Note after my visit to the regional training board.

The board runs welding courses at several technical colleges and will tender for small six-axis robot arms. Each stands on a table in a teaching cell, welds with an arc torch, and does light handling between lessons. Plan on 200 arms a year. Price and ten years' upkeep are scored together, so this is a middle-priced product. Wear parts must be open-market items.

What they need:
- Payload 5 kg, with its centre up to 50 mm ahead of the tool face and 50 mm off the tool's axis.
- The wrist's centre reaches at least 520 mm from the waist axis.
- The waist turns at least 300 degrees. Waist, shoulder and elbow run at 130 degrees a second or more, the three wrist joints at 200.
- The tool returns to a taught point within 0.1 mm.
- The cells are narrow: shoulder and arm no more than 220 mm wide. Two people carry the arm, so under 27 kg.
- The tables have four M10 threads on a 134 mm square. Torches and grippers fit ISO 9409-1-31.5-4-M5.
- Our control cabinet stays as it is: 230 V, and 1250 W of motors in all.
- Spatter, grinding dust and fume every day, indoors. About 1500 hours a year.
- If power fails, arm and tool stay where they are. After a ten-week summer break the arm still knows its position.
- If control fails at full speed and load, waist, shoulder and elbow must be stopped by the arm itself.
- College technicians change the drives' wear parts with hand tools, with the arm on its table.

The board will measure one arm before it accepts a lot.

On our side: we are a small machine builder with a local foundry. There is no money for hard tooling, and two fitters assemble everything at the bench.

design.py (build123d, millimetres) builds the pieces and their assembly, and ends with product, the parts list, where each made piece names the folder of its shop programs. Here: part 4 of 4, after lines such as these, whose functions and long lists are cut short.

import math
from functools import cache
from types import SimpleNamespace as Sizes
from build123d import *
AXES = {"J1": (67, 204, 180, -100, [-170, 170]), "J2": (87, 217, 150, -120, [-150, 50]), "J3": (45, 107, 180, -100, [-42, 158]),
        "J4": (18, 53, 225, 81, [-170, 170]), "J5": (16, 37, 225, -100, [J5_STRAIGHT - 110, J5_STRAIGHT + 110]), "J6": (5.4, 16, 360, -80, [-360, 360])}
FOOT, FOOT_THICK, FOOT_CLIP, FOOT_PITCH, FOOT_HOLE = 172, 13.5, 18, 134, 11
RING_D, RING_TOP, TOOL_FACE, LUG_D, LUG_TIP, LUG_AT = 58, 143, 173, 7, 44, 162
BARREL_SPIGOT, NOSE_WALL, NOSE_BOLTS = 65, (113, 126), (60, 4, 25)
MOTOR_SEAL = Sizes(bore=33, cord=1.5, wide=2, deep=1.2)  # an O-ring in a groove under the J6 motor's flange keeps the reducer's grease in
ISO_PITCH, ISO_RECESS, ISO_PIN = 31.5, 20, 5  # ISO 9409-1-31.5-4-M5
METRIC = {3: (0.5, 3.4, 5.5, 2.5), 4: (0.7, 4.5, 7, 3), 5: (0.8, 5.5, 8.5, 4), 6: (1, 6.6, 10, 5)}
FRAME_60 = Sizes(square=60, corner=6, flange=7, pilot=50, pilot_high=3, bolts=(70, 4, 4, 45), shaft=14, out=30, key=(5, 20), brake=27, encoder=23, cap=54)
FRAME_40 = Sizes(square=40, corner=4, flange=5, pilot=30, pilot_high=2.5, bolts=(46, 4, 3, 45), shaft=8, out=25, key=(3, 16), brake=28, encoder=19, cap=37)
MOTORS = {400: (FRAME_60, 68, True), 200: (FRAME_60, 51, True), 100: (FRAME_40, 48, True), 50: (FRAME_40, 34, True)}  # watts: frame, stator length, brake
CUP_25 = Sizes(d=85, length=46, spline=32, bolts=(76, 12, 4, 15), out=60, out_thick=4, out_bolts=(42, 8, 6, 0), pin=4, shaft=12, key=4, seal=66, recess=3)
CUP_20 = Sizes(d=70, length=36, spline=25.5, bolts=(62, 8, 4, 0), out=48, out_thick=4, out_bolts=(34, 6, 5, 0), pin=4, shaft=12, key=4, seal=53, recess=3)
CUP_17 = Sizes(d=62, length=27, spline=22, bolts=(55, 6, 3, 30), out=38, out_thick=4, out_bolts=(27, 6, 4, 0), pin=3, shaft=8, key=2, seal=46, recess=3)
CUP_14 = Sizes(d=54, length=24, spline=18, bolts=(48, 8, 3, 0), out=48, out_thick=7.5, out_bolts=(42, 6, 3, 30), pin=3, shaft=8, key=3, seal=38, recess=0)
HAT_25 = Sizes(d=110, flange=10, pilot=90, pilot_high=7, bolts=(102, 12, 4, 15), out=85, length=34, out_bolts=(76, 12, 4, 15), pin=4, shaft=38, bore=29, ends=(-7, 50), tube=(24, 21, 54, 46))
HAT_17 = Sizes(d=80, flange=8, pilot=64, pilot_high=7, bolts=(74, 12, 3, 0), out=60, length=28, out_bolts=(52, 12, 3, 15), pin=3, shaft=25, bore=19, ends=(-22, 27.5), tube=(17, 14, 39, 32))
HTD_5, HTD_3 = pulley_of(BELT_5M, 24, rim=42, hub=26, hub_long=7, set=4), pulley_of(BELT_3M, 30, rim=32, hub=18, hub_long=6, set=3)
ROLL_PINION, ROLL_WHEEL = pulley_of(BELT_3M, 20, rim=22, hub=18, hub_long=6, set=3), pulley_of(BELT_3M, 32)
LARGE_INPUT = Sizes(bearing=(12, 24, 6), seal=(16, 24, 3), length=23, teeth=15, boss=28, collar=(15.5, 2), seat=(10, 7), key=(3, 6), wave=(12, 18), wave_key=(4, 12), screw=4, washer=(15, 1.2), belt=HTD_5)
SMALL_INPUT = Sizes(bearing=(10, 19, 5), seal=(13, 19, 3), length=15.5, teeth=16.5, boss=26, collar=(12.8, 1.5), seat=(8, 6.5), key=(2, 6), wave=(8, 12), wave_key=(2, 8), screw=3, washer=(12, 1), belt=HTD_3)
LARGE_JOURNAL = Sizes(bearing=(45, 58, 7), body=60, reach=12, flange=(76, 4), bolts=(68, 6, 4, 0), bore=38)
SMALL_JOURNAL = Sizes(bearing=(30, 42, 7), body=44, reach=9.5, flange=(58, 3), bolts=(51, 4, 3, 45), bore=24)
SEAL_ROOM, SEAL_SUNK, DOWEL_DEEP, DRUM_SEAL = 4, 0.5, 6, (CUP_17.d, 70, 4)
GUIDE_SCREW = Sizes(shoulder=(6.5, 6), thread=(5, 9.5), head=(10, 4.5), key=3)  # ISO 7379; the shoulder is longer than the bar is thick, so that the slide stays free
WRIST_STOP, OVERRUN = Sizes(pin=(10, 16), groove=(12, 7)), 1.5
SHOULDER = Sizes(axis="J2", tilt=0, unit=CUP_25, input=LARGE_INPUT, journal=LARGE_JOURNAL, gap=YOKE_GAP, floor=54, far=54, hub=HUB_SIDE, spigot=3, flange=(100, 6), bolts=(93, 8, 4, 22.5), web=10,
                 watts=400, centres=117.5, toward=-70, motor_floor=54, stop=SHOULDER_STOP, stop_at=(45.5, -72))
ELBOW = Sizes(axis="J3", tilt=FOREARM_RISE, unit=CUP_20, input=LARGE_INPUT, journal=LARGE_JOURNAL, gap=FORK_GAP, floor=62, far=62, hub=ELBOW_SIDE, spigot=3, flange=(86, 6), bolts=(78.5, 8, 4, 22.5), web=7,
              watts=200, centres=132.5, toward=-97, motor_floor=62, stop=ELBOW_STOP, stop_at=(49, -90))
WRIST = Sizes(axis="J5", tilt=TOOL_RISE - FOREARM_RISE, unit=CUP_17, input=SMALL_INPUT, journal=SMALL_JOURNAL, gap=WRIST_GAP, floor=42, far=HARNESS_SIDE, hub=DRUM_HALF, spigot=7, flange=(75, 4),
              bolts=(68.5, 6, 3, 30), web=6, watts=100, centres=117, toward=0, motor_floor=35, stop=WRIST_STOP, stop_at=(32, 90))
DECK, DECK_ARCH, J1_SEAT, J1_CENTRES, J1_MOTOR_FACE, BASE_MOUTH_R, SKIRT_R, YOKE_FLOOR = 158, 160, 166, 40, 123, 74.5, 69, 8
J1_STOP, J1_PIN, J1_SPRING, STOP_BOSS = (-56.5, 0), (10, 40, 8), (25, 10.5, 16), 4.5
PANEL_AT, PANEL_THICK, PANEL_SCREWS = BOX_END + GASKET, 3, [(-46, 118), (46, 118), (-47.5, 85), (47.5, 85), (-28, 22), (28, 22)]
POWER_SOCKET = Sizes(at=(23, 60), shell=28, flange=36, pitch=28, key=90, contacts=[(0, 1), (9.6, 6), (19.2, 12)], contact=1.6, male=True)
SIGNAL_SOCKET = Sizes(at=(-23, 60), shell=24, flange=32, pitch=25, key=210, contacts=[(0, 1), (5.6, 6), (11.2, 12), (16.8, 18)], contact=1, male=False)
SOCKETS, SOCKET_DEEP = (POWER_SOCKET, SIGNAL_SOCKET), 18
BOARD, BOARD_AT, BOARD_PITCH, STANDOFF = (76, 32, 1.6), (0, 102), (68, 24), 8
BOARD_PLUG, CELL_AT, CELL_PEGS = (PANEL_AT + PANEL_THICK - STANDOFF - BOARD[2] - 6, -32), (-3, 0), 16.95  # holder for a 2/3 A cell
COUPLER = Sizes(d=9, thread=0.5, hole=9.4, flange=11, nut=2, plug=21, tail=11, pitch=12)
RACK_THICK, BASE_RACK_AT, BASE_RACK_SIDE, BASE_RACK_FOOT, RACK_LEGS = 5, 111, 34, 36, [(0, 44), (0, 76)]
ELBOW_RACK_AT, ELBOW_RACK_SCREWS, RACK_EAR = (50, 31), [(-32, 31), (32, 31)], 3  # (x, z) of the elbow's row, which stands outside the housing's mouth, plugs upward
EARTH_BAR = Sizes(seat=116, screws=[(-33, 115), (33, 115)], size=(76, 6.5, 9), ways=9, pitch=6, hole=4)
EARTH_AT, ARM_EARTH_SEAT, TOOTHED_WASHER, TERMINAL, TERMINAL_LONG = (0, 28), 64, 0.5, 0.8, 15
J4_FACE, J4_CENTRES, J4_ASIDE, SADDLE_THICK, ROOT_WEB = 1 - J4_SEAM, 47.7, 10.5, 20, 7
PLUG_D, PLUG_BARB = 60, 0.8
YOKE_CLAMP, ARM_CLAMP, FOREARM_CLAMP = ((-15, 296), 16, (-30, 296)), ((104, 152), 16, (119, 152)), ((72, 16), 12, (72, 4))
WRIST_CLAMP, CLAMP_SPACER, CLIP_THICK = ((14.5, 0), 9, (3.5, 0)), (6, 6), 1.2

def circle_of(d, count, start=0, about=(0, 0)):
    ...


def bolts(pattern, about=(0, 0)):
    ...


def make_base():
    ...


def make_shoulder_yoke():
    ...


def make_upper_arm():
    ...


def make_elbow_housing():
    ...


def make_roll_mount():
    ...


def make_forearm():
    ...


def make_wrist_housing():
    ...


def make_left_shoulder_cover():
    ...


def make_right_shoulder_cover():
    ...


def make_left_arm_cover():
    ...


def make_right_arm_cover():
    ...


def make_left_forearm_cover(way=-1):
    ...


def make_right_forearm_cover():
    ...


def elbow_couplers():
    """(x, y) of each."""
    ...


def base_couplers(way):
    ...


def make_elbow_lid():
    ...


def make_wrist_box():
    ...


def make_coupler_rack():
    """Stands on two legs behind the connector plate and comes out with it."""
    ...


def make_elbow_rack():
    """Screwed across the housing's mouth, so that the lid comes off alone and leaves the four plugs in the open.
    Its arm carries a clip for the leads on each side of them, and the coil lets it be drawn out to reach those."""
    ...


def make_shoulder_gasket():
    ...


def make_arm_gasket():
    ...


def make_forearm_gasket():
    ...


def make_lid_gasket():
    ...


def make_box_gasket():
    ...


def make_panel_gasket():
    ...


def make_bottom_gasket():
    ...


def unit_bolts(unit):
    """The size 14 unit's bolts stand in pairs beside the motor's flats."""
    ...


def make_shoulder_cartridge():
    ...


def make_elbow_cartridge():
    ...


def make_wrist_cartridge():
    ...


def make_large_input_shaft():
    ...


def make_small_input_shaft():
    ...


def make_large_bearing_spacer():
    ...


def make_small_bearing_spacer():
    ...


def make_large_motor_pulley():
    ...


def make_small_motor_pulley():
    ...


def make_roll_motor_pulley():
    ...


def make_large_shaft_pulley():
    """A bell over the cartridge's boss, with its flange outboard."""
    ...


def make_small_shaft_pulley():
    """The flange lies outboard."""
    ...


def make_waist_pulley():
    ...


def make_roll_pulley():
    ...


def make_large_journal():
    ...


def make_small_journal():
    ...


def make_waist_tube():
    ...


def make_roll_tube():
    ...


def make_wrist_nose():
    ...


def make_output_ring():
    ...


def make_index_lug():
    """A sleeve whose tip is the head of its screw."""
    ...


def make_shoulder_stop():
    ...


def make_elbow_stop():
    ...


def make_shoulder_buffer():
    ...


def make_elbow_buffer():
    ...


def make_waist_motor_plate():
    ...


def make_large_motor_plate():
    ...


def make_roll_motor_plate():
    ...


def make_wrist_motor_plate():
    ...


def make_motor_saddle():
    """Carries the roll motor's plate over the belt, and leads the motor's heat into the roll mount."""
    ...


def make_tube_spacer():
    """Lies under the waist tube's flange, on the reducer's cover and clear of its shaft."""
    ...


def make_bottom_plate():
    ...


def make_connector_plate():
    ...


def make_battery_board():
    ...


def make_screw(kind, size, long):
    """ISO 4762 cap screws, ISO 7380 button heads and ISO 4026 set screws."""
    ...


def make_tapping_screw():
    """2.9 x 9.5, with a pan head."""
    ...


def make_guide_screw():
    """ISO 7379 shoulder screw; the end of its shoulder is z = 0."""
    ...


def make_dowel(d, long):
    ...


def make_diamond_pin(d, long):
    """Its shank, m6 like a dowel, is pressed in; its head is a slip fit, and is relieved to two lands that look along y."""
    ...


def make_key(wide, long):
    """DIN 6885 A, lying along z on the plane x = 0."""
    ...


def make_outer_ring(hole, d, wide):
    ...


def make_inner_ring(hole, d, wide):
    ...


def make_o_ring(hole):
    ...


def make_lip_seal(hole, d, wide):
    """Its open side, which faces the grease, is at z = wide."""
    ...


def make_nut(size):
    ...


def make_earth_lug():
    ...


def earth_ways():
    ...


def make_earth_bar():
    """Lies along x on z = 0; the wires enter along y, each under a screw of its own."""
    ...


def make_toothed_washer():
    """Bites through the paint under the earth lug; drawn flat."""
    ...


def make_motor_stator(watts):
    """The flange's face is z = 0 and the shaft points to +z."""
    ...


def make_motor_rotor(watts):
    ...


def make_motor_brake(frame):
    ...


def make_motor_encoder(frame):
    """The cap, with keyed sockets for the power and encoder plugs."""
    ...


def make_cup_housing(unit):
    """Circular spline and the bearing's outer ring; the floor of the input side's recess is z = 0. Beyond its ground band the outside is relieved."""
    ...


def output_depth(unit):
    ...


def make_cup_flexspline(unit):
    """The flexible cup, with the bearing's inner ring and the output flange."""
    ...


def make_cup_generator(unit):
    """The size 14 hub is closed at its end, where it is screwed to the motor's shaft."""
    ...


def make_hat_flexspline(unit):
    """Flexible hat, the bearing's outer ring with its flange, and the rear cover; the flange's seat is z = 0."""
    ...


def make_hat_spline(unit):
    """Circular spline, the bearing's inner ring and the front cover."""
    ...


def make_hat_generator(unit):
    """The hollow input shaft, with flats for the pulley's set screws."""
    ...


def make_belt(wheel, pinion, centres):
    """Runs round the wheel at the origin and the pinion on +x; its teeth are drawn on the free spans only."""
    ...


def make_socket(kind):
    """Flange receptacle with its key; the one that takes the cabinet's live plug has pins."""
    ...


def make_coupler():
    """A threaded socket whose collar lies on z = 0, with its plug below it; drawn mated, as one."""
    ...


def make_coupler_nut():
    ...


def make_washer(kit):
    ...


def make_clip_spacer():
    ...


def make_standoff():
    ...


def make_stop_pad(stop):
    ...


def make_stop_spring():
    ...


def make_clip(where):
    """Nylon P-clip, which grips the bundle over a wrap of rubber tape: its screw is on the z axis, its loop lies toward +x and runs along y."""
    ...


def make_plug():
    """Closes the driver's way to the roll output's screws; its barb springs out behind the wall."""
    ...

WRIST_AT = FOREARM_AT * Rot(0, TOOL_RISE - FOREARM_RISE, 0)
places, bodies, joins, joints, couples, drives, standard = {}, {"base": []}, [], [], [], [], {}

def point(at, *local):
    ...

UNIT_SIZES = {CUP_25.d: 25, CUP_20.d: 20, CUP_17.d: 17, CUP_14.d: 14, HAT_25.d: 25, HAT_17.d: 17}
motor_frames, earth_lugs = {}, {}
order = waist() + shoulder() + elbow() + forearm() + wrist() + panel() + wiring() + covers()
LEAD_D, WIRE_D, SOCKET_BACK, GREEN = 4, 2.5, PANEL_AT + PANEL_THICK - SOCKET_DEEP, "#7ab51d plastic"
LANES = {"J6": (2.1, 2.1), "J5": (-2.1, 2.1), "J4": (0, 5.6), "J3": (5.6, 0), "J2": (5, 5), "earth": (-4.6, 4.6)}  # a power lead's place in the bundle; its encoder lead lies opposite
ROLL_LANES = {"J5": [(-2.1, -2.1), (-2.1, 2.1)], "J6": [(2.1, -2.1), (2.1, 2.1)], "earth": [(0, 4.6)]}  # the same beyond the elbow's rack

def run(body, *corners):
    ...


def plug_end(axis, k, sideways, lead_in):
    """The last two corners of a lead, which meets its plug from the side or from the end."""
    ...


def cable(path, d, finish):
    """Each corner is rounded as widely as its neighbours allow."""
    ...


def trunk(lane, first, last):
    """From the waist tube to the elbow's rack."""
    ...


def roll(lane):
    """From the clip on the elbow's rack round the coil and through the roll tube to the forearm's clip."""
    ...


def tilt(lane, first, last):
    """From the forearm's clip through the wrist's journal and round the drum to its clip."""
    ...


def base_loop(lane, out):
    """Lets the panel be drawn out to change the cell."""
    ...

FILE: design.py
def motor_lead(axis, k):
    """The cables from a socket to a motor's plug; k is 0 for the power lead, 1 for the lead of encoder and brake."""
    out, finish, row = 1 - 2 * k, ("black rubber", "grey plastic")[k], list(AXES).index(axis)
    (y, z), (rack_y, rack_z) = SOCKETS[k].at, base_couplers(out)[row]
    pin, tail = (y + 3 * out, z + 3 * (row - 2.5)), BASE_RACK_AT + COUPLER.tail
    cores = cable(run("base", (SOCKET_BACK, *pin), (SOCKET_BACK - 6, *pin), (tail + 6, rack_y, rack_z), (tail, rack_y, rack_z)), WIRE_D, finish)
    start = run("base", (BASE_RACK_AT - COUPLER.plug, rack_y, rack_z), (20, rack_y, rack_z))
    if axis == "J1":
        return [cores, cable(start + run("base", (-36, 38 * out, 24)) + plug_end(axis, k, True, 49), LEAD_D, finish)]
    lane = [out * c for c in LANES[axis]]
    way_up = start + base_loop(lane, out) + trunk(lane, "waist", {"J2": "waist", "J3": "shoulder"}.get(axis, "elbow"))
    tails = {"J2": run("yoke", (-28 + 6 * k, 74 + 4 * k, 250 - 6 * k)) + plug_end("J2", k, False, 18 + 4 * k), "J3": plug_end("J3", k, True, 16 + 4 * k), "J4": plug_end("J4", k, True, 19)}
    if axis in tails:
        return [cores, cable(way_up + tails[axis], LEAD_D, finish)]
    (x, y), z = elbow_couplers()[2 * (axis == "J6") + k], ELBOW_RACK_AT[1]
    if axis == "J5":
        end = run("forearm", *[(u, 57 - 2.1 * out, v) for u, v in ((52, 4), (46, -19), (70, -16))]) + plug_end("J5", k, True, 11)
    else:
        end = tilt((-2.1 * out, 0), "journal", "clip") + (plug_end("J6", 0, False, 12) if k else run("wrist", (23, 2.5, -24), (23, 2.5, MOTORS[50][1] - 4 - NOSE_WALL[0])))
    return [cores, cable(way_up + run("elbow", (x, y, z - COUPLER.tail - 23), (x, y, z - COUPLER.tail)), LEAD_D, finish),
            cable(run("elbow", (x, y, z + COUPLER.plug), (x, y, z + COUPLER.plug + 13)) + roll(ROLL_LANES[axis][k]) + end, LEAD_D, finish)]


def lug_end(body, k, lead_in):
    """The last two corners of a strap, which ends in a ring terminal."""
    return [(body, Vector(point(earth_lugs[body][k], TERMINAL_LONG + reach, 0, 1.8))) for reach in (lead_in, 0)]


def earth_wires():
    """Nine go to the earth bar, each to a terminal of its own, and are slack enough for the panel to be drawn out; a strap crosses each of J1 to J5."""
    (stud, *motors, socket, strap), x, z = earth_ways(), EARTH_BAR.seat + EARTH_BAR.size[2] / 2, EARTH_BAR.screws[0][1] - EARTH_BAR.size[1] / 2
    plug, lug, over, lane = BASE_RACK_AT - COUPLER.plug, PANEL_AT - TOOTHED_WASHER - 1.8, z - 7.6, LANES["earth"]
    wires = [run("base", (lug, TERMINAL_LONG, EARTH_AT[1]), (lug, 24, EARTH_AT[1]), (140, 24, 28), (140, -20, 28), (x, stud, 28), (x, stud, z)),
             run("base", (SOCKET_BACK, 16, 56), (134, 16, 56), (134, 14, 22), (116, 14, 22), (x, socket, 80), (x, socket, z))]
    for k, (y, (rack_y, rack_z)) in enumerate(zip(motors[::-1], base_couplers(1))):
        wires.append(run("base", (plug, rack_y, rack_z), (plug - 8, rack_y, rack_z), (73 + 1.7 * k, y, rack_z - 10), (73 + 1.7 * k, y, over), (x, y, over), (x, y, z)))
    wires += [run("base", (x, strap, z), (x, strap, over), (95, strap, over), (78, 36, over), (20, 36, over)) + base_loop(lane, 1) + trunk(lane, "waist", "yoke clip")
              + run("yoke", (4, 82, 314), (0, 68, 270)) + lug_end("yoke", 0, 18),
              lug_end("yoke", 1, 12)[::-1] + trunk((4.6, -4.6), "yoke clip", "web") + run("arm", (80, 52, 92)) + lug_end("arm", 0, 24),
              lug_end("arm", 1, 18)[::-1] + trunk(lane, "clip", "elbow") + lug_end("elbow", 0, 38),
              lug_end("elbow", 1, 7)[::-1] + roll(ROLL_LANES["earth"][0]) + lug_end("forearm", 0, 6),
              lug_end("forearm", 1, 8)[::-1] + tilt((0, 2.6), "journal", "clip")[:-1] + run("wrist", (12, 10, -17)) + lug_end("wrist", 0, 7)]
    return [cable(wire, WIRE_D, GREEN) for wire in wires]


# Rails, all from the control cabinet: six servo drives, 0 to 230 V three-phase from a 320 V link, 7.5 A peak at most (J1, J2), alone on the power socket (18 pins and earth);
# 24 V 2 A for the six brakes, on five relay outputs, and 5 V 1 A for the encoders, on the signal socket (34 contacts and the screen);
# 3.6 V 0.3 mA from the battery board's fused cell, joined to the encoders' back-up cores behind the signal socket; its 0.47 F store holds that for 13 minutes while the cell is out.
# Motor of J1 to J6: drives 1 to 6, each by its black lead (4 x 0.5 mm2).
# Encoder and brake of J1 to J6: feedback inputs 1 to 6 and brake outputs 1 to 5, each by its grey lead (four screened pairs).
# Protective earth (green, 1.5 mm2): the power socket's earth pin takes one wire, to the earth bar on the base casting. From there one goes to the connector plate's stud, and straps go on
# from link to link, through no coupler. Each black lead's fourth core leaves its sleeve at the plug for the bar, and earths its motor.
# Gaskets, sealed bearings and the wrist drum's lip seal close the arm against welding dust: the motors shed their heat through their plates into the castings.
# Each drive trips on overload. The stop button, on the pendant, opens the cabinet's two contactors: the drives lose their supply and the brakes close.
# J6's brake is joined to J5's behind the signal socket, and opens and closes with it.
cables = [part for axis in AXES for k in (0, 1) for part in motor_lead(axis, k)] + earth_wires()
cables += [cable(run("base", (*BOARD_PLUG, BOARD_AT[1]), (128, BOARD_PLUG[1] + 4, BOARD_AT[1]), (128, -18, 64), (SOCKET_BACK, -18, 64)), WIRE_D, "red plastic")]


def tapped(points, size, z0, z1):
    return [{"male": False, "d": size, "pitch": METRIC[size][0], "from": [*at, z0], "to": [*at, z1]} for at in points]

def bought_pieces():
    pieces = {name: {"bought": code} | ({"finish": "blackened steel"} if "ISO4762" in code or "ISO4026" in code else {}) for name, code in standard.items()}

    def unit(prefix, sold_as, parts):
        for part, finish, grams, *threads in parts:
            pieces[f"{prefix} {part}".strip()] = {"bought": sold_as, "finish": finish, "material": "steel", "grams": grams} | ({"threads": sum(threads, [])} if threads else {})

    for watts, rating, (stator, rotor, encoder, brake) in ((400, "1.27 N m 2.5 A", (820, 260, 80, 340)), (200, "0.64 N m 1.5 A", (520, 180, 80, 320)), (100, "0.32 N m 1.1 A", (300, 80, 50, 200)), (50, "0.16 N m 1.1 A", (220, 50, 50, 200))):
        unit(f"Servo {watts} W", f"AC servo motor 230 V {watts} W {rating} 3000 rpm (6000 at most), 17-bit absolute encoder" + ", 24 V spring brake" * bool(brake),
             [("stator", "black paint", stator), ("rotor", "steel", rotor, *[tapped([(0, 0)], SMALL_INPUT.screw, FRAME_40.out, FRAME_40.out - 8)] * (watts == 50)),
              ("encoder", "#a01818 plastic", encoder)] + [("brake", "dark grey paint", brake)] * bool(brake))
    for cup, axis, (housing, output, generator) in ((CUP_25, "J2", (770, 350, 230)), (CUP_20, "J3", (410, 200, 110)), (CUP_17, "J5", (250, 135, 65)), (CUP_14, "J6", (160, 140, 35))):
        unit(f"Reducer {UNIT_SIZES[cup.d]}", f"strain wave reducer size {UNIT_SIZES[cup.d]}, {-AXES[axis][3]}:1, {'full-length high-torque' if cup.shaft > 8 else 'short'} cup unit with crossed roller bearing, open on its input side",
             [("circular spline", "blackened steel", housing, tapped(unit_bolts(cup), cup.bolts[2], -cup.recess, 2.5 * cup.bolts[2])),
              ("flexspline", "steel", output, tapped(bolts(cup.out_bolts), cup.out_bolts[2], cup.length, cup.length - output_depth(cup))), ("wave generator", "steel", generator)])
    for hat, ratio, (flange, spline, generator) in ((HAT_25, 100, (700, 650, 280)), (HAT_17, 80, (340, 300, 150))):
        tube = circle_of(hat.tube[3], 3)
        unit(f"Hollow reducer {UNIT_SIZES[hat.d]}", f"strain wave reducer size {UNIT_SIZES[hat.d]}, {ratio}:1, sealed high-torque hollow-shaft unit with crossed roller bearing",
             [("flexspline", "blackened steel", flange, *[tapped(tube, 3, -hat.pilot_high, -1)] * (hat is HAT_25)),
              ("circular spline", "steel", spline, tapped(bolts(hat.out_bolts), hat.out_bolts[2], hat.length, hat.length - 3 * hat.out_bolts[2]), tapped(tube, 3, hat.length, hat.length - 6) * (hat is HAT_17)),
              ("wave generator", "steel", generator)])
    unit("Bearing 6901", "sealed ball bearing 6901-2RS C3 12 x 24 x 6", [("outer", "steel", 7), ("inner", "steel", 4)])
    unit("Bearing 6800", "sealed ball bearing 6800-2RS C3 10 x 19 x 5", [("outer", "steel", 3), ("inner", "steel", 2)])
    unit("Bearing 6809", "sealed ball bearing 6809-2RS 45 x 58 x 7", [("outer", "steel", 25), ("inner", "steel", 15)])
    unit("Bearing 6806", "sealed ball bearing 6806-2RS 30 x 42 x 7", [("outer", "steel", 16), ("inner", "steel", 10)])
    for name in places:
        kind, *size = name.split()
        if kind == "Belt":
            pieces[name] = {"bought": f"toothed belt HTD {size[0]}-{size[1]}-{(HTD_5 if size[1] == '5M' else HTD_3).belt}", "finish": "black rubber", "material": "rubber CR"}
        elif kind == "Key":
            pieces[name] = {"bought": f"parallel key DIN 6885 A {size[0][0]}x{size[0]}", "finish": "steel", "material": "steel"}
        elif kind == "Washer":
            d, thick = (LARGE_INPUT if size[0] == "M4" else SMALL_INPUT).washer
            pieces[name] = {"bought": f"penny washer {d} x {thick} for {size[0]}", "finish": "zinc steel", "material": "steel"}
        elif kind == "Cable":
            pieces[name] = {"bought": f"nylon P-clip for a {size[1]} mm bundle", "finish": "white plastic", "material": "PA6"}
        elif kind == "Lip":
            pieces[name] = {"bought": f"rotary shaft lip seal {size[1].replace('x', ' x ')}", "finish": "black rubber", "material": "rubber NBR"}
        elif name.startswith("Stop pin"):
            pieces[name] = {"bought": f"hardened dowel pin ISO 8734 {size[1].replace('x', ' x ')}", "finish": "steel", "material": "bearing steel 100Cr6"}
        elif kind == "Diamond":
            pieces[name] = {"bought": f"hardened diamond locating pin {size[1].replace('x', ' x ')}, press-fit shank {DOWEL_DEEP} long", "finish": "steel", "material": "bearing steel 100Cr6"}
        elif name.startswith("Stop pad"):
            pieces[name] = {"bought": f"round polyurethane buffer pad {size[1]} mm, 90 Shore A", "finish": "#c8901e plastic", "material": "rubber"}
    fine = {"d": COUPLER.d, "pitch": COUPLER.thread, "from": [0, 0, 0]}
    coupler = {"material": "PA6-GF30 V0", "grams": 5, "threads": [fine | {"male": True, "to": [0, 0, -RACK_THICK - COUPLER.nut - 1]}]}
    size, long = GUIDE_SCREW.thread
    guide = {"male": True, "d": size, "pitch": METRIC[size][0], "from": [0, 0, 0], "to": [0, 0, -long]}
    return pieces | {"Guide screw": {"bought": "shoulder screw ISO 7379 {} x {}, M{}".format(*GUIDE_SCREW.shoulder, size), "finish": "blackened steel", "material": "alloy steel 42CrMo4", "threads": [guide]},
                     "Earth bar": {"bought": f"nickel-plated brass earth terminal bar, {EARTH_BAR.ways} way, with its screws", "finish": "brass", "material": "brass C360"},
                     "Clip spacer": {"bought": "plain spacer sleeve {} x {} for M3".format(*CLAMP_SPACER), "finish": "aluminium", "material": "aluminium 6061-T6"},
                     "Standoff": {"bought": f"STANDOFF M3x{STANDOFF}"}, "Nut M4": {"bought": "ISO4032 M4"}, "Lug screw": {"bought": standard["Lug screw"], "finish": ORANGE},
                     "Toothed washer": {"bought": "toothed lock washer DIN 6798 A for M4", "finish": "zinc steel", "material": "steel"},
                     "Earth lug": {"bought": "ring terminal M4 for the earth wire", "finish": "brass", "material": "copper"},
                     "Power socket": {"bought": "circular flange receptacle, shell 28, 19 male pins, key at 90 degrees, 500 V 13 A", "finish": "dark grey paint", "material": "zinc", "grams": 55},
                     "Signal socket": {"bought": "circular flange receptacle, shell 24, 37 female contacts, key at 210 degrees, 60 V 5 A", "finish": "dark grey paint", "material": "zinc", "grams": 45},
                     "Power coupler": {"bought": "latching panel socket with its plug, 9 mm, 4 way, key A, 400 V 8 A", "finish": "black plastic"} | coupler,
                     "Signal coupler": {"bought": "latching panel socket with its plug, 9 mm, 9 way, key B, 50 V 2 A", "finish": "grey plastic"} | coupler,
                     "Coupler nut": {"bought": "knurled ring nut of the panel socket, 9 x 0.5", "finish": "brass", "material": "brass C360", "threads": [fine | {"male": False, "to": [0, 0, COUPLER.nut]}]},
                     "Stop spring": {"bought": "polyurethane die spring ISO 10069, {} x {} x {}, 90 Shore A".format(*J1_SPRING), "finish": "#c8901e plastic", "material": "rubber"},
                     "Blanking plug": {"bought": f"rubber blanking grommet for a {PLUG_D} mm hole", "finish": ORANGE.replace("paint", "plastic"), "material": "rubber EPDM"}}


ORANGE = "#f26c10 paint"
MADE = [("aluminium A356", ORANGE, ["Base", "Shoulder yoke", "Upper arm", "Elbow housing", "Roll mount", "Forearm", "Wrist housing"]),
        ("PA12", ORANGE, [f"{hand} {link} cover" for hand in ("Left", "Right") for link in ("shoulder", "arm", "forearm")] + ["Elbow lid", "Wrist box"]),
        ("aluminium 6061-T6", ORANGE, ["Wrist nose", "Output ring", "Index lug"]),
        ("aluminium 6061-T6", "aluminium", ["Shoulder cartridge", "Elbow cartridge", "Wrist cartridge", "Large motor pulley", "Small motor pulley", "Large shaft pulley", "Small shaft pulley",
                                            "Waist pulley", "Roll pulley", "Roll motor pulley", "Motor saddle"]),
        ("PA12", "white plastic", ["Coupler rack", "Elbow rack"]),
        ("steel C45", "steel", ["Large input shaft", "Small input shaft"]),
        ("steel C45", "blackened steel", ["Large journal", "Small journal", "Large bearing spacer", "Small bearing spacer", "Shoulder stop", "Elbow stop"]),
        ("TPU", "#c8901e plastic", ["Shoulder buffer", "Elbow buffer"]),
        ("aluminium 5052-H32", "aluminium", ["Tube spacer"]),
        ("acetal (POM)", "white plastic", ["Waist tube", "Roll tube"]),
        ("mild steel S235", "zinc steel", ["Waist motor plate", "Large motor plate", "Roll motor plate", "Wrist motor plate"]),
        ("steel DC01", ORANGE, ["Bottom plate", "Connector plate"]),
        ("foam", "#d8560e plastic", ["Shoulder gasket", "Arm gasket", "Forearm gasket", "Lid gasket", "Box gasket"]),
        ("silicone", "#d8560e plastic", ["Panel gasket", "Bottom gasket"]),
        ("FR4", "green plastic", ["Battery board"])]

if __name__ == "__main__":
    def copies(name, piece):
        return [at * piece for at in places[name]]

    assembly = Compound(children=[
        *copies("Base", make_base()),  # Base
        *copies("Shoulder yoke", make_shoulder_yoke()),  # Shoulder yoke
        *copies("Upper arm", make_upper_arm()),  # Upper arm
        *copies("Elbow housing", make_elbow_housing()),  # Elbow housing
        *copies("Roll mount", make_roll_mount()),  # Roll mount
        *copies("Forearm", make_forearm()),  # Forearm
        *copies("Wrist housing", make_wrist_housing()),  # Wrist housing
        *copies("Left shoulder cover", make_left_shoulder_cover()),  # Left shoulder cover
        *copies("Left arm cover", make_left_arm_cover()),  # Left arm cover
        *copies("Left forearm cover", make_left_forearm_cover()),  # Left forearm cover
        *copies("Right shoulder cover", make_right_shoulder_cover()),  # Right shoulder cover
        *copies("Right arm cover", make_right_arm_cover()),  # Right arm cover
        *copies("Right forearm cover", make_right_forearm_cover()),  # Right forearm cover
        *copies("Elbow lid", make_elbow_lid()),  # Elbow lid
        *copies("Wrist box", make_wrist_box()),  # Wrist box
        *copies("Wrist nose", make_wrist_nose()),  # Wrist nose
        *copies("Output ring", make_output_ring()),  # Output ring
        *copies("Index lug", make_index_lug()),  # Index lug
        *copies("Shoulder cartridge", make_shoulder_cartridge()),  # Shoulder cartridge
        *copies("Elbow cartridge", make_elbow_cartridge()),  # Elbow cartridge
        *copies("Wrist cartridge", make_wrist_cartridge()),  # Wrist cartridge
        *copies("Large motor pulley", make_large_motor_pulley()),  # Large motor pulley
        *copies("Small motor pulley", make_small_motor_pulley()),  # Small motor pulley
        *copies("Large shaft pulley", make_large_shaft_pulley()),  # Large shaft pulley
        *copies("Small shaft pulley", make_small_shaft_pulley()),  # Small shaft pulley
        *copies("Waist pulley", make_waist_pulley()),  # Waist pulley
        *copies("Roll pulley", make_roll_pulley()),  # Roll pulley
        *copies("Roll motor pulley", make_roll_motor_pulley()),  # Roll motor pulley
        *copies("Motor saddle", make_motor_saddle()),  # Motor saddle
        *copies("Coupler rack", make_coupler_rack()),  # Coupler rack
        *copies("Elbow rack", make_elbow_rack()),  # Elbow rack
        *copies("Shoulder stop", make_shoulder_stop()),  # Shoulder stop
        *copies("Elbow stop", make_elbow_stop()),  # Elbow stop
        *copies("Shoulder buffer", make_shoulder_buffer()),  # Shoulder buffer
        *copies("Elbow buffer", make_elbow_buffer()),  # Elbow buffer
        *copies("Tube spacer", make_tube_spacer()),  # Tube spacer
        *copies("Large input shaft", make_large_input_shaft()),  # Large input shaft
        *copies("Small input shaft", make_small_input_shaft()),  # Small input shaft
        *copies("Large journal", make_large_journal()),  # Large journal
        *copies("Small journal", make_small_journal()),  # Small journal
        *copies("Large bearing spacer", make_large_bearing_spacer()),  # Large bearing spacer
        *copies("Small bearing spacer", make_small_bearing_spacer()),  # Small bearing spacer
        *copies("Waist tube", make_waist_tube()),  # Waist tube
        *copies("Roll tube", make_roll_tube()),  # Roll tube
        *copies("Waist motor plate", make_waist_motor_plate()),  # Waist motor plate
        *copies("Large motor plate", make_large_motor_plate()),  # Large motor plate
        *copies("Roll motor plate", make_roll_motor_plate()),  # Roll motor plate
        *copies("Wrist motor plate", make_wrist_motor_plate()),  # Wrist motor plate
        *copies("Bottom plate", make_bottom_plate()),  # Bottom plate
        *copies("Connector plate", make_connector_plate()),  # Connector plate
        *copies("Shoulder gasket", make_shoulder_gasket()),  # Shoulder gasket
        *copies("Arm gasket", make_arm_gasket()),  # Arm gasket
        *copies("Forearm gasket", make_forearm_gasket()),  # Forearm gasket
        *copies("Lid gasket", make_lid_gasket()),  # Lid gasket
        *copies("Box gasket", make_box_gasket()),  # Box gasket
        *copies("Panel gasket", make_panel_gasket()),  # Panel gasket
        *copies("Bottom gasket", make_bottom_gasket()),  # Bottom gasket
        *copies("Battery board", make_battery_board()),  # Battery board
        *copies("Bearing 6800 inner", make_inner_ring(*SMALL_INPUT.bearing)),  # Bearing 6800 inner
        *copies("Bearing 6800 outer", make_outer_ring(*SMALL_INPUT.bearing)),  # Bearing 6800 outer
        *copies("Bearing 6806 inner", make_inner_ring(*SMALL_JOURNAL.bearing)),  # Bearing 6806 inner
        *copies("Bearing 6806 outer", make_outer_ring(*SMALL_JOURNAL.bearing)),  # Bearing 6806 outer
        *copies("Bearing 6809 inner", make_inner_ring(*LARGE_JOURNAL.bearing)),  # Bearing 6809 inner
        *copies("Bearing 6809 outer", make_outer_ring(*LARGE_JOURNAL.bearing)),  # Bearing 6809 outer
        *copies("Bearing 6901 inner", make_inner_ring(*LARGE_INPUT.bearing)),  # Bearing 6901 inner
        *copies("Bearing 6901 outer", make_outer_ring(*LARGE_INPUT.bearing)),  # Bearing 6901 outer
        *copies("Belt 174 3M", make_belt(ROLL_WHEEL, ROLL_PINION, J4_CENTRES)),  # Belt 174 3M
        *copies("Belt 200 5M", make_belt(HTD_5, HTD_5, J1_CENTRES)),  # Belt 200 5M
        *copies("Belt 324 3M", make_belt(HTD_3, HTD_3, WRIST.centres)),  # Belt 324 3M
        *copies("Belt 355 5M", make_belt(HTD_5, HTD_5, SHOULDER.centres)),  # Belt 355 5M
        *copies("Belt 385 5M", make_belt(HTD_5, HTD_5, ELBOW.centres)),  # Belt 385 5M
        *copies("Blanking plug", make_plug()),  # Blanking plug
        *copies("Button screw M3x6", make_screw("ISO7380", 3, 6)),  # Button screw M3x6
        *copies("Button screw M3x8", make_screw("ISO7380", 3, 8)),  # Button screw M3x8
        *copies("Button screw M3x10", make_screw("ISO7380", 3, 10)),  # Button screw M3x10
        *copies("Button screw M4x6", make_screw("ISO7380", 4, 6)),  # Button screw M4x6
        *copies("Button screw M4x8", make_screw("ISO7380", 4, 8)),  # Button screw M4x8
        *copies("Button screw M4x10", make_screw("ISO7380", 4, 10)),  # Button screw M4x10
        *copies("Cable clip 16", make_clip(ARM_CLAMP)),  # Cable clip 16
        *copies("Cable clip 12", make_clip(FOREARM_CLAMP)),  # Cable clip 12
        *copies("Cable clip 9", make_clip(WRIST_CLAMP)),  # Cable clip 9
        *copies("Clip spacer", make_clip_spacer()),  # Clip spacer
        *copies("Coupler nut", make_coupler_nut()),  # Coupler nut
        *copies("Diamond pin 3x10", make_diamond_pin(HAT_17.pin, 10)),  # Diamond pin 3x10
        *copies("Diamond pin 4x10", make_diamond_pin(HAT_25.pin, 10)),  # Diamond pin 4x10
        *copies("Dowel 3x10", make_dowel(3, 10)),  # Dowel 3x10
        *copies("Dowel 4x10", make_dowel(4, 10)),  # Dowel 4x10
        *copies("Dowel 4x12", make_dowel(4, 12)),  # Dowel 4x12
        *copies("Dowel 10x40", make_dowel(*J1_PIN[:2])),  # Dowel 10x40
        *copies("Earth bar", make_earth_bar()),  # Earth bar
        *copies("Earth lug", make_earth_lug()),  # Earth lug
        *copies("Guide screw", make_guide_screw()),  # Guide screw
        *copies("Hollow reducer 17 circular spline", make_hat_spline(HAT_17)),  # Hollow reducer 17 circular spline
        *copies("Hollow reducer 17 flexspline", make_hat_flexspline(HAT_17)),  # Hollow reducer 17 flexspline
        *copies("Hollow reducer 17 wave generator", make_hat_generator(HAT_17)),  # Hollow reducer 17 wave generator
        *copies("Hollow reducer 25 circular spline", make_hat_spline(HAT_25)),  # Hollow reducer 25 circular spline
        *copies("Hollow reducer 25 flexspline", make_hat_flexspline(HAT_25)),  # Hollow reducer 25 flexspline
        *copies("Hollow reducer 25 wave generator", make_hat_generator(HAT_25)),  # Hollow reducer 25 wave generator
        *copies("Key 2x6", make_key(2, 6)),  # Key 2x6
        *copies("Key 2x8", make_key(2, 8)),  # Key 2x8
        *copies("Key 3x6", make_key(3, 6)),  # Key 3x6
        *copies("Key 4x12", make_key(4, 12)),  # Key 4x12
        *copies("Lip seal 13x19x3", make_lip_seal(*SMALL_INPUT.seal)),  # Lip seal 13x19x3
        *copies("Lip seal 16x24x3", make_lip_seal(*LARGE_INPUT.seal)),  # Lip seal 16x24x3
        *copies("Lip seal 62x70x4", make_lip_seal(*DRUM_SEAL)),  # Lip seal 62x70x4
        *copies("Lug screw", make_screw("ISO4762", 4, 20)),  # Lug screw
        *copies("Nut M4", make_nut(4)),  # Nut M4
        *copies("O-ring 33", make_o_ring(MOTOR_SEAL.bore)),  # O-ring 33
        *copies("O-ring 38", make_o_ring(38)),  # O-ring 38
        *copies("O-ring 46", make_o_ring(46)),  # O-ring 46
        *copies("O-ring 53", make_o_ring(53)),  # O-ring 53
        *copies("O-ring 66", make_o_ring(66)),  # O-ring 66
        *copies("Power coupler", make_coupler()),  # Power coupler
        *copies("Power socket", make_socket(POWER_SOCKET)),  # Power socket
        *copies("Reducer 14 circular spline", make_cup_housing(CUP_14)),  # Reducer 14 circular spline
        *copies("Reducer 14 flexspline", make_cup_flexspline(CUP_14)),  # Reducer 14 flexspline
        *copies("Reducer 14 wave generator", make_cup_generator(CUP_14)),  # Reducer 14 wave generator
        *copies("Reducer 17 circular spline", make_cup_housing(CUP_17)),  # Reducer 17 circular spline
        *copies("Reducer 17 flexspline", make_cup_flexspline(CUP_17)),  # Reducer 17 flexspline
        *copies("Reducer 17 wave generator", make_cup_generator(CUP_17)),  # Reducer 17 wave generator
        *copies("Reducer 20 circular spline", make_cup_housing(CUP_20)),  # Reducer 20 circular spline
        *copies("Reducer 20 flexspline", make_cup_flexspline(CUP_20)),  # Reducer 20 flexspline
        *copies("Reducer 20 wave generator", make_cup_generator(CUP_20)),  # Reducer 20 wave generator
        *copies("Reducer 25 circular spline", make_cup_housing(CUP_25)),  # Reducer 25 circular spline
        *copies("Reducer 25 flexspline", make_cup_flexspline(CUP_25)),  # Reducer 25 flexspline
        *copies("Reducer 25 wave generator", make_cup_generator(CUP_25)),  # Reducer 25 wave generator
        *copies("Screw M3x10", make_screw("ISO4762", 3, 10)),  # Screw M3x10
        *copies("Screw M3x12", make_screw("ISO4762", 3, 12)),  # Screw M3x12
        *copies("Screw M3x14", make_screw("ISO4762", 3, 14)),  # Screw M3x14
        *copies("Screw M3x16", make_screw("ISO4762", 3, 16)),  # Screw M3x16
        *copies("Screw M3x20", make_screw("ISO4762", 3, 20)),  # Screw M3x20
        *copies("Screw M3x30", make_screw("ISO4762", 3, 30)),  # Screw M3x30
        *copies("Screw M3x35", make_screw("ISO4762", 3, 35)),  # Screw M3x35
        *copies("Screw M3x6", make_screw("ISO4762", 3, 6)),  # Screw M3x6
        *copies("Screw M3x8", make_screw("ISO4762", 3, 8)),  # Screw M3x8
        *copies("Screw M4x12", make_screw("ISO4762", 4, 12)),  # Screw M4x12
        *copies("Screw M4x14", make_screw("ISO4762", 4, 14)),  # Screw M4x14
        *copies("Screw M4x16", make_screw("ISO4762", 4, 16)),  # Screw M4x16
        *copies("Screw M5x14", make_screw("ISO4762", 5, 14)),  # Screw M5x14
        *copies("Screw M6x20", make_screw("ISO4762", 6, 20)),  # Screw M6x20
        *copies("Servo 100 W brake", make_motor_brake(FRAME_40)),  # Servo 100 W brake
        *copies("Servo 100 W encoder", make_motor_encoder(FRAME_40)),  # Servo 100 W encoder
        *copies("Servo 100 W rotor", make_motor_rotor(100)),  # Servo 100 W rotor
        *copies("Servo 100 W stator", make_motor_stator(100)),  # Servo 100 W stator
        *copies("Servo 200 W brake", make_motor_brake(FRAME_60)),  # Servo 200 W brake
        *copies("Servo 200 W encoder", make_motor_encoder(FRAME_60)),  # Servo 200 W encoder
        *copies("Servo 200 W rotor", make_motor_rotor(200)),  # Servo 200 W rotor
        *copies("Servo 200 W stator", make_motor_stator(200)),  # Servo 200 W stator
        *copies("Servo 400 W brake", make_motor_brake(FRAME_60)),  # Servo 400 W brake
        *copies("Servo 400 W encoder", make_motor_encoder(FRAME_60)),  # Servo 400 W encoder
        *copies("Servo 400 W rotor", make_motor_rotor(400)),  # Servo 400 W rotor
        *copies("Servo 400 W stator", make_motor_stator(400)),  # Servo 400 W stator
        *copies("Servo 50 W brake", make_motor_brake(FRAME_40)),  # Servo 50 W brake
        *copies("Servo 50 W encoder", make_motor_encoder(FRAME_40)),  # Servo 50 W encoder
        *copies("Servo 50 W rotor", make_motor_rotor(50)),  # Servo 50 W rotor
        *copies("Servo 50 W stator", make_motor_stator(50)),  # Servo 50 W stator
        *copies("Set screw M3x5", make_screw("ISO4026", 3, 5)),  # Set screw M3x5
        *copies("Set screw M4x5", make_screw("ISO4026", 4, 5)),  # Set screw M4x5
        *copies("Set screw M4x6", make_screw("ISO4026", 4, 6)),  # Set screw M4x6
        *copies("Signal coupler", make_coupler()),  # Signal coupler
        *copies("Signal socket", make_socket(SIGNAL_SOCKET)),  # Signal socket
        *copies("Standoff", make_standoff()),  # Standoff
        *copies("Stop pad 12", make_stop_pad(WRIST_STOP)),  # Stop pad 12
        *copies("Stop pin 10x16", make_dowel(*WRIST_STOP.pin)),  # Stop pin 10x16
        *copies("Stop spring", make_stop_spring()),  # Stop spring
        *copies("Tapping screw", make_tapping_screw()),  # Tapping screw
        *copies("Toothed washer", make_toothed_washer()),  # Toothed washer
        *copies("Washer M3 large", make_washer(SMALL_INPUT)),  # Washer M3 large
        *copies("Washer M4 large", make_washer(LARGE_INPUT)),  # Washer M4 large
    ])

    product = {
        "name": "Q605-A six-axis welding and handling arm",
        "yearly": 200,
        "pieces": {name: {"folder": name.lower().replace(" ", "_"), "material": material, "finish": finish} for material, finish, names in MADE for name in names} | bought_pieces(),
        "bodies": bodies, "joins": joins, "joints": joints, "couples": couples, "drives": drives, "order": order,
        "tools": [{"on": "Output ring-1", "at": point(WRIST_AT, 0, 0, -TOOL_FACE), "payload_kg": 5}],
        "cables": cables,
        "stands": False, "mounted": ["Base-1"],
        "show": [{"move": {"J1": -45, "J2": -45, "J3": 10, "J4": 0, "J5": 40, "J6": 0}, "seconds": 1.2},
                 {"move": {"J1": -40, "J2": -70, "J3": 20, "J4": 30, "J5": 60, "J6": -120}, "seconds": 1},
                 {"move": {"J1": 40, "J2": -70, "J3": 20, "J4": -30, "J5": 60, "J6": 240}, "seconds": 2.2, "steady": True},
                 {"move": {"J1": 70, "J2": -20, "J3": 45, "J4": -120, "J5": 130, "J6": 120}, "seconds": 1.1},
                 {"move": {"J1": 0, "J2": 0, "J3": 0, "J4": 0, "J5": 0, "J6": 0}, "seconds": 1.2}],
        "spec": {"grams": 24100, "volts": 230, "watts": 1250, "mates": [["Output ring-1", f"PCD {ISO_PITCH}"], ["Base-1", f"holes {FOOT_PITCH}"]]},
    }
